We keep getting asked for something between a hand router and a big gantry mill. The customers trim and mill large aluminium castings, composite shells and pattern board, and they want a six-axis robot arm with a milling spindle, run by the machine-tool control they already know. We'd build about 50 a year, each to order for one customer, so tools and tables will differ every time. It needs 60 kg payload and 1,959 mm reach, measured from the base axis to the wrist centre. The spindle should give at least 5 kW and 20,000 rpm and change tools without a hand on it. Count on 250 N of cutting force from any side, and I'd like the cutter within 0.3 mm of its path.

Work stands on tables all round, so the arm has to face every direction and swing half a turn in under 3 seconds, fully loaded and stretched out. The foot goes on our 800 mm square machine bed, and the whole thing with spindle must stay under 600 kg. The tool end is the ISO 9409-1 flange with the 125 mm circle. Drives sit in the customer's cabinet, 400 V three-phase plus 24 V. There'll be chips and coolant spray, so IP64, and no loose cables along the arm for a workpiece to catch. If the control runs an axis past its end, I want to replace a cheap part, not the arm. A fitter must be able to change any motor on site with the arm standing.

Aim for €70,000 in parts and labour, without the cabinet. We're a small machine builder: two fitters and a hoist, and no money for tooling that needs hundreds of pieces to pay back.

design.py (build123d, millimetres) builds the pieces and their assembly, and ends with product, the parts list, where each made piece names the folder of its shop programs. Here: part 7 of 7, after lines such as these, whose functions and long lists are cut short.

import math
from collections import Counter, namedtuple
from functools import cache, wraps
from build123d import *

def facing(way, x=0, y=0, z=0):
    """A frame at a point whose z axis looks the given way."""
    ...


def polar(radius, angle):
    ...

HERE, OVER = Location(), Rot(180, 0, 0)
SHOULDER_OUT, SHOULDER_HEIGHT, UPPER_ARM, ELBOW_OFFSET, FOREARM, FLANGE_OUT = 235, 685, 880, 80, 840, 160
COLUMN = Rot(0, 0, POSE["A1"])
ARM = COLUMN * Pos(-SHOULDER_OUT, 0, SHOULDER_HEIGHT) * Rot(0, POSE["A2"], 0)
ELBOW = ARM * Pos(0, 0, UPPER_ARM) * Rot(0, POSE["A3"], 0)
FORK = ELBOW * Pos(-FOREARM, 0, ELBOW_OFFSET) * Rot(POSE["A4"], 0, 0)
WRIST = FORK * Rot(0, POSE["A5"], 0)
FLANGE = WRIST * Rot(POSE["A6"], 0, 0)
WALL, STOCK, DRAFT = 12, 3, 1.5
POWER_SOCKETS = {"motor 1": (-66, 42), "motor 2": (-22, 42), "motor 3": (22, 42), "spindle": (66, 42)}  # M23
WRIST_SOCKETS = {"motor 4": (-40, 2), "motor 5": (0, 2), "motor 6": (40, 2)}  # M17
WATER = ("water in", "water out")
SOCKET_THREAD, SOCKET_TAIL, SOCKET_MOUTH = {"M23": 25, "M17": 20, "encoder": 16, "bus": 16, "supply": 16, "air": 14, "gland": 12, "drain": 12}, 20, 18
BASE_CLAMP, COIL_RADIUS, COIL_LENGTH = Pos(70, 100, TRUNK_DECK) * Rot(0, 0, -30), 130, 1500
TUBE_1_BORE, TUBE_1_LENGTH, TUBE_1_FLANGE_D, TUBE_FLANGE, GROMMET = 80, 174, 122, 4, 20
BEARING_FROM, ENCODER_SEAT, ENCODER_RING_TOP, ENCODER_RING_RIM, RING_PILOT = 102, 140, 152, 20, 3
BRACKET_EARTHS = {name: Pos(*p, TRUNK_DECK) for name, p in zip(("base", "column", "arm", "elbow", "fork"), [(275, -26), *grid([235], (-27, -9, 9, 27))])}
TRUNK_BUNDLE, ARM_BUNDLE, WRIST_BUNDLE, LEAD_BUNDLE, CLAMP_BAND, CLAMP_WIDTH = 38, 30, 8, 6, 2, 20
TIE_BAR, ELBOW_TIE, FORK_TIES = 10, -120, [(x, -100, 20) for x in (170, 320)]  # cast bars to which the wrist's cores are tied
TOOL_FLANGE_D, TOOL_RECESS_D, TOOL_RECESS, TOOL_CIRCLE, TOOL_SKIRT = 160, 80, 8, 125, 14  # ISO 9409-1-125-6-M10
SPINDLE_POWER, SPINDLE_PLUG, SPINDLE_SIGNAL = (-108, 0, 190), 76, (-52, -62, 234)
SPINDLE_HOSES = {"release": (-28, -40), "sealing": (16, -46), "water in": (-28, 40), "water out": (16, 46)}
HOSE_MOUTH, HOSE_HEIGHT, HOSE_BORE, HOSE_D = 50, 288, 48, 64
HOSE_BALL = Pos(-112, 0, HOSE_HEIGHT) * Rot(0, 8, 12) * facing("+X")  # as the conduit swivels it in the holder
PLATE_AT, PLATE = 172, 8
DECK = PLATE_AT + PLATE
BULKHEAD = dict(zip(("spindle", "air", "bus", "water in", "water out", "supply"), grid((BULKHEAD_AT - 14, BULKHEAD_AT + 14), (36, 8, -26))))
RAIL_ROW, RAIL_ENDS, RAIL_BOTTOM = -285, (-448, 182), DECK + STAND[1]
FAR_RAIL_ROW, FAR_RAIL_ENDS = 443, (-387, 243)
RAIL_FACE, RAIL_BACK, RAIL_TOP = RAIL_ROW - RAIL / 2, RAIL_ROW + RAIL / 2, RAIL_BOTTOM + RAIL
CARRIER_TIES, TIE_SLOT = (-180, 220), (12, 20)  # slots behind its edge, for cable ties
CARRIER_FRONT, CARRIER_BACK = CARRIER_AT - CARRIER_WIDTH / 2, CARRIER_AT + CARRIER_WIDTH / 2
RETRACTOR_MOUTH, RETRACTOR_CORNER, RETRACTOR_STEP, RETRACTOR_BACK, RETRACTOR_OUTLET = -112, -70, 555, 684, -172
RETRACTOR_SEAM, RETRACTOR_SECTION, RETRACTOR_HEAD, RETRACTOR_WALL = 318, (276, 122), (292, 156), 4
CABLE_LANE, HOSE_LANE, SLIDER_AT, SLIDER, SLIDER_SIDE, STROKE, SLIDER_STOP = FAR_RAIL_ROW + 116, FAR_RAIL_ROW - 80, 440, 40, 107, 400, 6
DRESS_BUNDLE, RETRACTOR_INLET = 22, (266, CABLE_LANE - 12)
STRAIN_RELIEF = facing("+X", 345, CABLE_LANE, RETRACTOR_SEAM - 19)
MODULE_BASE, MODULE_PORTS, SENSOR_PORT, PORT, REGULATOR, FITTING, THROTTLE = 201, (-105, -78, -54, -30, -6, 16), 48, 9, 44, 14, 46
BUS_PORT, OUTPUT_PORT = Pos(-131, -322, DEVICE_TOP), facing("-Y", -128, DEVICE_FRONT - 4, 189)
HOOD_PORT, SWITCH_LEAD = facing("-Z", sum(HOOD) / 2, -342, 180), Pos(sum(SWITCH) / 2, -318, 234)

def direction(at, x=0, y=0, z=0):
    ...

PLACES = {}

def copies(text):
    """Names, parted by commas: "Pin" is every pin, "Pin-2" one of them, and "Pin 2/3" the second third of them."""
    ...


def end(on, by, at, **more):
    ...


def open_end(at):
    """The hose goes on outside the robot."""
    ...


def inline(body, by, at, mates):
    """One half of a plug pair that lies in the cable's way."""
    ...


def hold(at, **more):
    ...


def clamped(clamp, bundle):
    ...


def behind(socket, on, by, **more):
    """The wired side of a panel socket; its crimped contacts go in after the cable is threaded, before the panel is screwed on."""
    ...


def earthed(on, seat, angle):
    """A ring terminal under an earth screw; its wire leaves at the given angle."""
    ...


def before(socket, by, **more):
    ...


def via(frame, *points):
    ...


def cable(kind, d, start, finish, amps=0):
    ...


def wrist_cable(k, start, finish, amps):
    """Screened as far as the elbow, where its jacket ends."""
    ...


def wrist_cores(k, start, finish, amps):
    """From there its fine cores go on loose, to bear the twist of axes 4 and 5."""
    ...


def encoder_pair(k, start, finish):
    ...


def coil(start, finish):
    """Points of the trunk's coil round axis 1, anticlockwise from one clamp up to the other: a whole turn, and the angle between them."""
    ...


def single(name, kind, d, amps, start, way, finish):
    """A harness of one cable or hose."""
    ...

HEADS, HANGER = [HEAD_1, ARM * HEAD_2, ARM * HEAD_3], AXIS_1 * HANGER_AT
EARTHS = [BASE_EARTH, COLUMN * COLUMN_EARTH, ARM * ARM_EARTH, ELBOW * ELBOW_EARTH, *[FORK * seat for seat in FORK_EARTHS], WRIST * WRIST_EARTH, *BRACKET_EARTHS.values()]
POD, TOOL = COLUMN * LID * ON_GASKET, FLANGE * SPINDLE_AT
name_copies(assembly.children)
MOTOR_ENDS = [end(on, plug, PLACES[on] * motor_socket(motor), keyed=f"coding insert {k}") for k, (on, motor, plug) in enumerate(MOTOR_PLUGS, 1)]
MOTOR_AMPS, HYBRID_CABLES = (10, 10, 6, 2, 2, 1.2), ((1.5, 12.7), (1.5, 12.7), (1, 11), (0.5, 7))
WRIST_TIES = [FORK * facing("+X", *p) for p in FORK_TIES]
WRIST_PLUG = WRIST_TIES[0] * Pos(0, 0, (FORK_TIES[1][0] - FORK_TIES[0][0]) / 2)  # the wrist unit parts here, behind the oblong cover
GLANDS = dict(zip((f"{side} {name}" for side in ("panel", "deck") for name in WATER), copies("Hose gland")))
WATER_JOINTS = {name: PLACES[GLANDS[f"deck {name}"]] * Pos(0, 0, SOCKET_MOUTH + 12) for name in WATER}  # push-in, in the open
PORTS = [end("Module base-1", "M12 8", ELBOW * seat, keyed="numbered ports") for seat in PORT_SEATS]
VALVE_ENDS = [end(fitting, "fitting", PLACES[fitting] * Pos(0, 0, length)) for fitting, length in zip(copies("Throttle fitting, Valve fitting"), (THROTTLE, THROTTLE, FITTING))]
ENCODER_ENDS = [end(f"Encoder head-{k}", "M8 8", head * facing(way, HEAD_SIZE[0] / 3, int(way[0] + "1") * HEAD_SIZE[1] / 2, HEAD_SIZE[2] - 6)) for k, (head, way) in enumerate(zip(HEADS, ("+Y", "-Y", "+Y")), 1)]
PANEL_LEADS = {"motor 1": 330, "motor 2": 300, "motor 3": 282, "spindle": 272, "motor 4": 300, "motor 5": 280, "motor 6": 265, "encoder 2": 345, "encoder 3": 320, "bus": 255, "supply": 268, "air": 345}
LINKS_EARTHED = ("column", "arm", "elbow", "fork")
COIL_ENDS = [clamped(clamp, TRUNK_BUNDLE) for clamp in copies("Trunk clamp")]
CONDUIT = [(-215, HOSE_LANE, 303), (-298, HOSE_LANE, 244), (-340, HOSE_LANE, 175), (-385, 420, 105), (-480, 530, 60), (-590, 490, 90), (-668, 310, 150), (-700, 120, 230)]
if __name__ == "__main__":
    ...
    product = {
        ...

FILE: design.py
        # Supply, from the CNC cabinet through the connector panel; the cabinet's two-channel stop circuit cuts all drives and drops the brakes:
        #   400 V servo drives 1 to 6: 10, 10, 6, 2, 2 and 1.2 A; each motor's plug also carries the 24 V brake output (1 A at most), the motor encoder and its thermistor;
        #     all have screened hybrid cables; those of axes 5 and 6 go on from the elbow as loose cores and a screened pair; every plug is coded for its own socket
        #   400 V spindle drive: 12 A, through the socket in the bulkhead plate and the conduit
        #   24 V control supply: 2 A to the I/O module, whose ports serve the valves, the pressure switch and the spindle's sensors; field bus beside it
        #   5 V from the drives of axes 1 to 3: 0.2 A to each secondary encoder head
        #   6 bar air: to the valve block, and from there to the spindle's tool release and sealing air
        #   cooling water, 1.5 l/min at 4 bar from a chiller: to the spindle's jacket and back, in hoses with no joint inside the robot; base and elbow have drains
        #   earth: from the terminal on the base's foot to the trunk bracket and the panel, and from there a wire each to column, upper arm, elbow housing and fork;
        #     the bulkhead plate is bonded to the elbow housing, and a wire goes on from the fork to the wrist body
        "harnesses": [
            {"name": "Encoder 1 lead", "after": "Head bracket screw-1",
             "ends": {"x encoder 1": behind("Signal socket-1", "Connector panel-1", "M12 8", keyed="marked with its axis"), "encoder 1": ENCODER_ENDS[0]},
             "holds": {"wall": hold(Pos(*polar(244, -24), 222), by="tape", on="Base-1")},  # an adhesive tie mount keeps it off the coil
             "runs": [["x encoder 1", 175, "wall", 170, [205, -112, 256], [150, -85, 255], "encoder 1"]],
             "cables": [cable("screened encoder cable", 4.5, "x encoder 1", "encoder 1", 0.2)]},
            {"name": "Base earth", "after": "Earth screw-1",
             "ends": {"bar": earthed("Trunk bracket-1", BRACKET_EARTHS["base"], -90), "base": earthed("Base-1", EARTHS[0], 90)},
             "holds": {"wall": hold(Pos(*polar(245, -32), 195), by="tape", on="Base-1")},  # an adhesive tie mount keeps it off the coil
             "runs": [["bar", 240, [265, -95, 50], [225, -132, 110], "wall", 130, [190, -112, 235], [160, -105, 246], "base"]],
             "wires": [["PE", "bar.1", "base.1", "4 mm2 green-yellow flex"]]},
            {"name": "Robot", "after": "Trunk grommet-1",

             "ends": {**{f"x {name}": behind(f"Power socket-{k}", "Connector panel-1", "M23 8", keyed=f"coding insert for {name}") for k, name in enumerate(POWER_SOCKETS, 1)},
                      **{f"x {name}": behind(f"Small power socket-{k}", "Connector panel-1", "M17 8", keyed=f"coding insert for {name}") for k, name in enumerate(WRIST_SOCKETS, 1)},
                      **{f"x encoder {k}": behind(f"Signal socket-{k}", "Connector panel-1", "M12 8", keyed="marked with its axis") for k in (2, 3)},
                      **{side + name: plug for k, side, plate in ((1, "x ", "Connector panel-1"), (2, "", "Bulkhead plate-1")) for name, plug in (
                          ("bus", behind(f"Bus socket-{k}", plate, "M12 4", keyed="D-coded")), ("supply", behind(f"Supply socket-{k}", plate, "M12 power", keyed="L-coded")),
                          ("air", end(f"Hose union-{k}", "fitting", PLACES[f"Hose union-{k}"] * facing("-Z", z=-SOCKET_TAIL))))},
                      **{f"x {name}": open_end(PLACES[GLANDS[f"panel {name}"]] * facing("-Z", z=SOCKET_MOUTH + 12)) for name in WATER},
                      **{name: inline("elbow", "fitting", WATER_JOINTS[name] * OVER, f"Dress pack.{name}") for name in WATER},
                      **{f"motor {k}": MOTOR_ENDS[k - 1] for k in range(1, 6)},
                      "motor 6": inline("fork", "M17 8", WRIST_PLUG, "Wrist lead.plug") | {"keyed": "coding insert 6"},
                      **{f"jacket {k}": {"body": "elbow", **hold(ELBOW * facing("-X", ELBOW_TIE + x, 0, ELBOW_OFFSET), by="strip")} for k, x in ((5, 24), (6, 12))},
                      **{f"encoder {k}": ENCODER_ENDS[k - 1] for k in (2, 3)},
                      **{f"x {name} earth": earthed("Trunk bracket-1", BRACKET_EARTHS[name], 180) for name in LINKS_EARTHED},
                      "column earth": earthed("Column-1", EARTHS[1], 170), "arm earth": earthed("Upper arm-1", EARTHS[2], 90), "elbow earth": earthed("Elbow housing-1", EARTHS[3], 90),
                      "fork earth": earthed("Fork-1", EARTHS[4], 0),
                      "spindle": behind("Power socket-5", "Bulkhead plate-1", "M23 8", keyed="coding insert for spindle")},
             "holds": {"base": COIL_ENDS[0], "hanger": COIL_ENDS[1],
                       **{name: hold(PLACES[gland] * Pos(0, 0, (SOCKET_MOUTH - PLATE) / 2), by=gland) for name, gland in GLANDS.items()},
                       "column": hold(PLACES["Trunk grommet-1"] * Pos(0, 0, GROMMET / 2), by="Trunk grommet-1"),
                       **{name: clamped(f"Arm clamp-{k}", ARM_BUNDLE) for k, name in enumerate(("shoulder", "arm low", "arm high", "elbow"), 1)},
                       "lead 2": hold(ARM * Pos(-38, ENCODER_SEAT + STOCK + 2.5, 177) * Rot(0, -55, 0), by="tape", on="Upper arm-1"),
                       "lead 3": hold(ARM * Pos(-48, ENCODER_SEAT + STOCK + 2.5, 728) * Rot(0, 60, 0), by="tape", on="Upper arm-1"),  # adhesive tie mounts
                       "branch": hold(ELBOW * facing("+Y", -41, 50, 71)),
                       "forearm": hold(ELBOW * facing("+X", ELBOW_TIE, 0, ELBOW_OFFSET), tie="Elbow housing-1"),
                       "fork": hold(PLACES["Wrist grommet-1"] * Pos(0, 0, GROMMET / 2), by="Wrist grommet-1"),
                       "plug": hold(WRIST_TIES[1], tie="Fork-1")},
             "runs": [*[[f"x {name}", length, "base"] for name, length in PANEL_LEADS.items()],
                      *[[f"x {name}", 25, f"panel {name}", 285, "base"] for name in WATER],
                      *[[f"x {name} earth", length, "base"] for name, length in zip(LINKS_EARTHED, (215, 200, 182, 178))],
                      {"via": ["base", COIL_LENGTH, *coil(*COIL_ENDS), "hanger"], "cover": "braid"},
                      {"via": ["hanger", 470, *via(HANGER, (110, -80, 100), (32, -90, 78), (-16, -40, 35), (-5, 12, -30), (1, 6, -112)), "column"], "cover": "braid"},
                      ["column", 210, "motor 1"],
                      ["column", 345, *via(COLUMN, (0, -40, 560), (0, -85, 680)), "column earth"],
                      ["column", 640, *via(COLUMN, (-25, 15, 580), (-95, 15, 705), (-150, 12, 780), (-225, 10, 812), (-280, 35, 785)), "motor 2"],
                      {"via": ["column", 540, *via(COLUMN, (-25, -25, 540), (-100, -15, 590), (-165, 35, 603), (-179, 110, 605), (-182, 200, 609)), "shoulder"], "cover": "braid"},
                      {"via": ["shoulder", 400, *via(ARM, (-45, 235, 90), (-10, 225, 200), (55, 235, 275)), "arm low"], "cover": "braid"},
                      ["arm low", 400, *via(ARM, (35, 238, 398), (0, 238, 360), (-25, 215, 285), (-55, 165, 215)), "lead 2", 48, "encoder 2"],
                      ["arm low", 180, "arm high"],
                      ["arm low", 184, *via(ARM, (100, 234, 440)), "arm earth"],
                      ["arm high", 300, *via(ARM, (40, 200, 600), (-35, 165, 670), (-62, 152, 705)), "lead 3", 39, "encoder 3"],
                      {"via": ["arm high", 465, *via(ARM, (85, 235, 610), (120, 230, 720), (105, 235, 810), (50, 240, 850)), "elbow"], "cover": "braid"},
                      {"via": ["elbow", 245, *via(ELBOW, (-76, 200, 32), (-62, 110, 56)), "branch"], "cover": "ties"},
                      ["branch", 490, *via(ELBOW, (-25, -10, 92), (35, -25, 103), (95, -25, 55), (105, -25, -25), (58, 0, -78)), "motor 3"],
                      ["branch", 250, *via(ELBOW, (-70, -15, 55), (-100, -50, 10), (-100, -25, -30)), "motor 4"],
                      *[["branch", 44 - x - min(y, 0) // 2, *via(ELBOW, (-66, min(y, 0), 88), (x + 26, y, 114)), name] for name, (x, y) in BULKHEAD.items() if name not in WATER],
                      *[["branch", 175, *via(ELBOW, (-66, 0, 88), (-95, BULKHEAD[name][1], 114)), f"deck {name}", 25, name] for name in WATER],
                      ["branch", 170, *via(ELBOW, (-80, 5, 95), (-128, 0, 125)), "elbow earth"],
                      ["branch", 80, "jacket 5", 12, "jacket 6", 12, "forearm"],
                      {"via": ["forearm", 325, "fork"], "cover": "braid"},  # straight along axis 4
                      {"via": ["fork", 245, *via(FORK, (358, -25, -10), (335, -68, -14), (280, -90, -10), (243, -75, 0)), "motor 5"], "cover": "braid"},
                      ["fork", 160, *via(FORK, (365, -30, 8), (360, -80, 18)), "plug", 23, "motor 6"],
                      ["fork", 240, *via(FORK, (365, -25, 25), (340, -75, 45), (280, -84, 48)), "fork earth"]],
             "wires": [*[["PE", f"x {name} earth.1", f"{name} earth.1", "2.5 mm2 green-yellow " + ("PTFE flex" if name == "fork" else "flex")] for name in LINKS_EARTHED],
                       *[core for k in (5, 6) for core in wrist_cores(k, f"jacket {k}", f"motor {k}", MOTOR_AMPS[k - 1])]],
             "cables": [*[cable(f"screened hybrid servo robot cable, {size} mm2", d, f"x motor {k}", f"motor {k}", MOTOR_AMPS[k - 1]) for k, (size, d) in enumerate(HYBRID_CABLES, 1)],
                        *[wrist_cable(k, f"x motor {k}", f"jacket {k}", MOTOR_AMPS[k - 1]) for k in (5, 6)],
                        *[encoder_pair(k, f"jacket {k}", f"motor {k}") for k in (5, 6)],
                        *[cable("screened encoder robot cable", 4.5, f"x encoder {k}", f"encoder {k}", 0.2) for k in (2, 3)],
                        cable("4x2.5 screened robot cable", 9.5, "x spindle", "spindle", 12),
                        cable("green screened field bus robot cable", 6, "x bus", "bus", 0.1),
                        cable("4x0.5 robot cable", 5, "x supply", "supply", 2),
                        *[cable("blue PU hose 6x4", 6, f"x {name}", name) for name in ("air", *WATER)]]},
            {"name": "Wrist lead", "after": "Trunnion grommet-1",
             "ends": {"plug": inline("fork", "M17 8", WRIST_PLUG * OVER, "Robot.motor 6"), "motor": MOTOR_ENDS[5],
                      "fork earth": earthed("Fork-1", EARTHS[5], 45), "wrist earth": earthed("Wrist body-1", EARTHS[6], 270)},
             "holds": {"tie": hold(WRIST_TIES[0], tie="Fork-1"), "trunnion": hold(PLACES["Trunnion grommet-1"] * Pos(0, 0, GROMMET / 2), by="Trunnion grommet-1"),
                       "branch": hold(WRIST * facing("+X", -8, -42, -57))},
             "runs": [{"via": ["plug", 23, "tie", 205, *via(FORK, (110, -111, 5), (35, -113, 0)), "trunnion",
                               258, *via(WRIST, (2, -42, 22), (-25, -42, 50), (-58, -43, 8), (-44, -43, -38)), "branch", 58, "motor"], "cover": "braid"},  # a loose turn round axis 5
                      ["fork earth", 120, *via(FORK, (235, -95, -5), (205, -104, 8)), "tie"],
                      ["branch", 78, *via(WRIST, (34, -42, -48)), "wrist earth"]],
             "wires": [*wrist_cores(6, "plug", "motor", MOTOR_AMPS[5]), ["PE", "fork earth.1", "wrist earth.1", "2.5 mm2 green-yellow PTFE flex"]], "cables": [encoder_pair(6, "plug", "motor")]},
            single("Valve lead", "grey 4x0.34 cable", 4.5, 0.2, end("Module base-1", "M12 4", ELBOW * OUTPUT_PORT, exit=direction(ELBOW * Rot(0, 30, 0), x=1)),
                   [290, *via(ELBOW, (-62, -378, 146), (-18, -372, 133), (44, -364, 134), (100, -352, 148))], end("Valve hood-1", "lead", ELBOW * HOOD_PORT)),
            single("Switch lead", "black 3x0.25 cable", 4, 0.1, PORTS[5], [265, *via(ELBOW, (28, -288, 330), (64, -295, 352), (111, -305, 344), (146, -315, 298))], end("Pressure switch-1", "lead", ELBOW * SWITCH_LEAD)),
            {"name": "Dress pack", "after": "Retractor trumpet-1",
             "ends": {"power": before("Power socket-5", "M23 8", keyed="coding insert for spindle", exit=direction(ELBOW * Rot(0, 0, 115), x=1)), "sensors": PORTS[6] | {"exit": direction(ELBOW, x=1)},
                      "bus": before("Bus socket-2", "M12 4", keyed="D-coded", exit=direction(ELBOW * Rot(0, 0, 245), x=1)), "bus node": end("Bus node-1", "M12 4", ELBOW * BUS_PORT, keyed="D-coded"),
                      "supply": before("Supply socket-2", "M12 power", keyed="L-coded", exit=direction(ELBOW * Rot(0, 0, 235), x=1)), "module": PORTS[0] | {"by": "M12 power", "keyed": "L-coded"},
                      "air": before("Hose union-2", "fitting"), "release": VALVE_ENDS[0], "sealing": VALVE_ENDS[1], "valves": VALVE_ENDS[2],
                      **{name: inline("elbow", "fitting", WATER_JOINTS[name], f"Robot.{name}") for name in WATER},
                      "spindle power": end("Spindle socket-1", "M23 8", TOOL * Pos(SPINDLE_POWER) * Pos(0, 0, SPINDLE_PLUG), drawn="Spindle plug-1", keyed="power insert"),
                      "spindle sensors": end("Spindle body-1", "M23 12", TOOL * Pos(SPINDLE_SIGNAL), keyed="signal insert, which takes no power plug"),
                      **{f"spindle {name}": end(f"Spindle fitting-{k}", "fitting", PLACES[f"Spindle fitting-{k}"] * Pos(0, 0, FITTING)) for k, name in enumerate(SPINDLE_HOSES, 1)}},
             "holds": {**{name: hold(ELBOW * facing("+X", x, RAIL_BACK + 8, RAIL_BOTTOM + 8), by="tape", on="Rail-1") for name, x in (("rail back", 80), ("rail middle", -20), ("rail front", -120))},  # adhesive tie mounts
                       **{name: hold(ELBOW * facing("+Y", CARRIER_BACK + d / 2, y, DECK + 20), tie="Dress carrier-1") for name, y, d in zip(("near", "far"), CARRIER_TIES, (20, DRESS_BUNDLE + 1))},
                       "far rail": hold(ELBOW * facing("+X", -66, FAR_RAIL_ROW, DECK - (DRESS_BUNDLE + 1) / 2), tie="Far rail-1"),
                       "lane": hold(ELBOW * STRAIN_RELIEF, by="Retractor tray-1"),
                       "slider": hold(PLACES["Retractor slider-1"] * Pos(0, 0, SLIDER / 2), by="Retractor slider-1"),
                       "holder": hold(FLANGE * HOSE_BALL * Pos(0, 0, HOSE_MOUTH / 2), by="Hose holder-1")},
             "runs": [["power", 190, "far"],
                      ["water in", 270, *via(ELBOW, (-128, 58, 262), (-176, 110, 248)), "far"],
                      ["water out", 310, *via(ELBOW, (-135, 28, 272), (-184, 100, 250)), "far"],
                      ["bus", 165, "near"], ["supply", 175, "near"], ["air", 250, *via(ELBOW, (-158, -12, 242), (-182, -70, 228)), "near"],
                      ["bus node", 330, *via(ELBOW, (-146, -324, 322), (-182, -322, 322), (-202, -308, 280), (-192, -272, 238)), "near"],
                      ["module", 335, *via(ELBOW, (-118, -292, 338), (-165, -305, 345), (-198, -302, 292), (-184, -270, 240)), "near"],
                      ["sensors", 300, *via(ELBOW, (125, -280, 272), (148, -268, 240), (125, -262, 209)), "rail back"],
                      ["release", 310, *via(ELBOW, (110, -330, 164), (165, -322, 140), (190, -288, 148), (155, -263, 185)), "rail back"],
                      ["sealing", 280, *via(ELBOW, (110, -315, 166), (160, -312, 146), (180, -285, 154), (148, -263, 190)), "rail back"],
                      ["valves", 350, *via(ELBOW, (96, -340, 157), (160, -330, 131), (188, -292, 138), (158, -263, 178)), "rail back"],
                      ["rail back", 100, "rail middle", 100, "rail front", 130, *via(ELBOW, (-170, -242, 202)), "near", 400, "far"],
                      {"via": ["far", 305, *via(ELBOW, (-186, 320, 186), (-148, 412, 164)), "far rail", 515, *via(ELBOW, (30, 465, 136), (110, 505, 136), (180, 535, 180), (255, 550, 260)), "lane"], "cover": "braid"},
                      {"via": ["lane", 595, *via(ELBOW, (556, CABLE_LANE, 311), (654, FAR_RAIL_ROW + 18, RETRACTOR_SEAM), (556, HOSE_LANE, RETRACTOR_SEAM)), "slider"], "cover": "braid"},
                      {"via": ["slider", 1905, *via(ELBOW, (RETRACTOR_MOUTH, HOSE_LANE, RETRACTOR_SEAM), *CONDUIT), "holder"], "cover": f"conduit {HOSE_BORE}"},
                      ["holder", 450, *via(FLANGE, (-290, 30, 305), (-380, 60, 365), (-420, 25, 390), (-385, 0, 335)), "spindle power"],
                      ["holder", 500, *via(FLANGE, (-285, 20, 290), (-385, 15, 345), (-400, -40, 410), (-335, -62, 375)), "spindle sensors"],
                      ["holder", 510, *via(FLANGE, (-290, 15, 310), (-385, 25, 385), (-360, -15, 395), (-295, -36, 325)), "spindle release"],
                      ["holder", 520, *via(FLANGE, (-290, 22, 318), (-380, 42, 400), (-345, -5, 385), (-255, -42, 310)), "spindle sealing"],
                      ["holder", 470, *via(FLANGE, (-285, -15, 310), (-370, -5, 375), (-345, 35, 385), (-290, 40, 320)), "spindle water in"],
                      ["holder", 480, *via(FLANGE, (-285, -20, 316), (-360, -15, 385), (-325, 35, 380), (-250, 46, 310)), "spindle water out"]],
             "cables": [cable("black 4x2.5 screened robot cable", 11, "power", "spindle power", 12), cable("green screened sensor robot cable", 7, "sensors", "spindle sensors", 0.2),
                        cable("green screened field bus cable", 6.5, "bus", "bus node", 0.1), cable("green 4x0.5 cable", 6.5, "supply", "module", 2), cable("blue PU hose 6x4", 6, "air", "valves"),
                        *[cable("black PU hose 6x4", 6, name, f"spindle {name}") for name in SPINDLE_HOSES]]}],
        "tolerances": {"together": [["Column", "Notched ring"], ["Base ring", "Stop block"], ["Elbow housing", "Gear case"]]},  # their dowel holes are reamed through both pieces at assembly
        "stands": False,
        "mounted": copies("Base, Anchor"),
        # Mass: 414 kg of mechanics, and an estimate of 55 kg for the motors and 45 kg for spindle and dress pack.
        "spec": {"grams": 514000, "volts": 400, "ip": 64, "mates": [["Tool flange-1", f"PCD {TOOL_CIRCLE}"]]},
    }
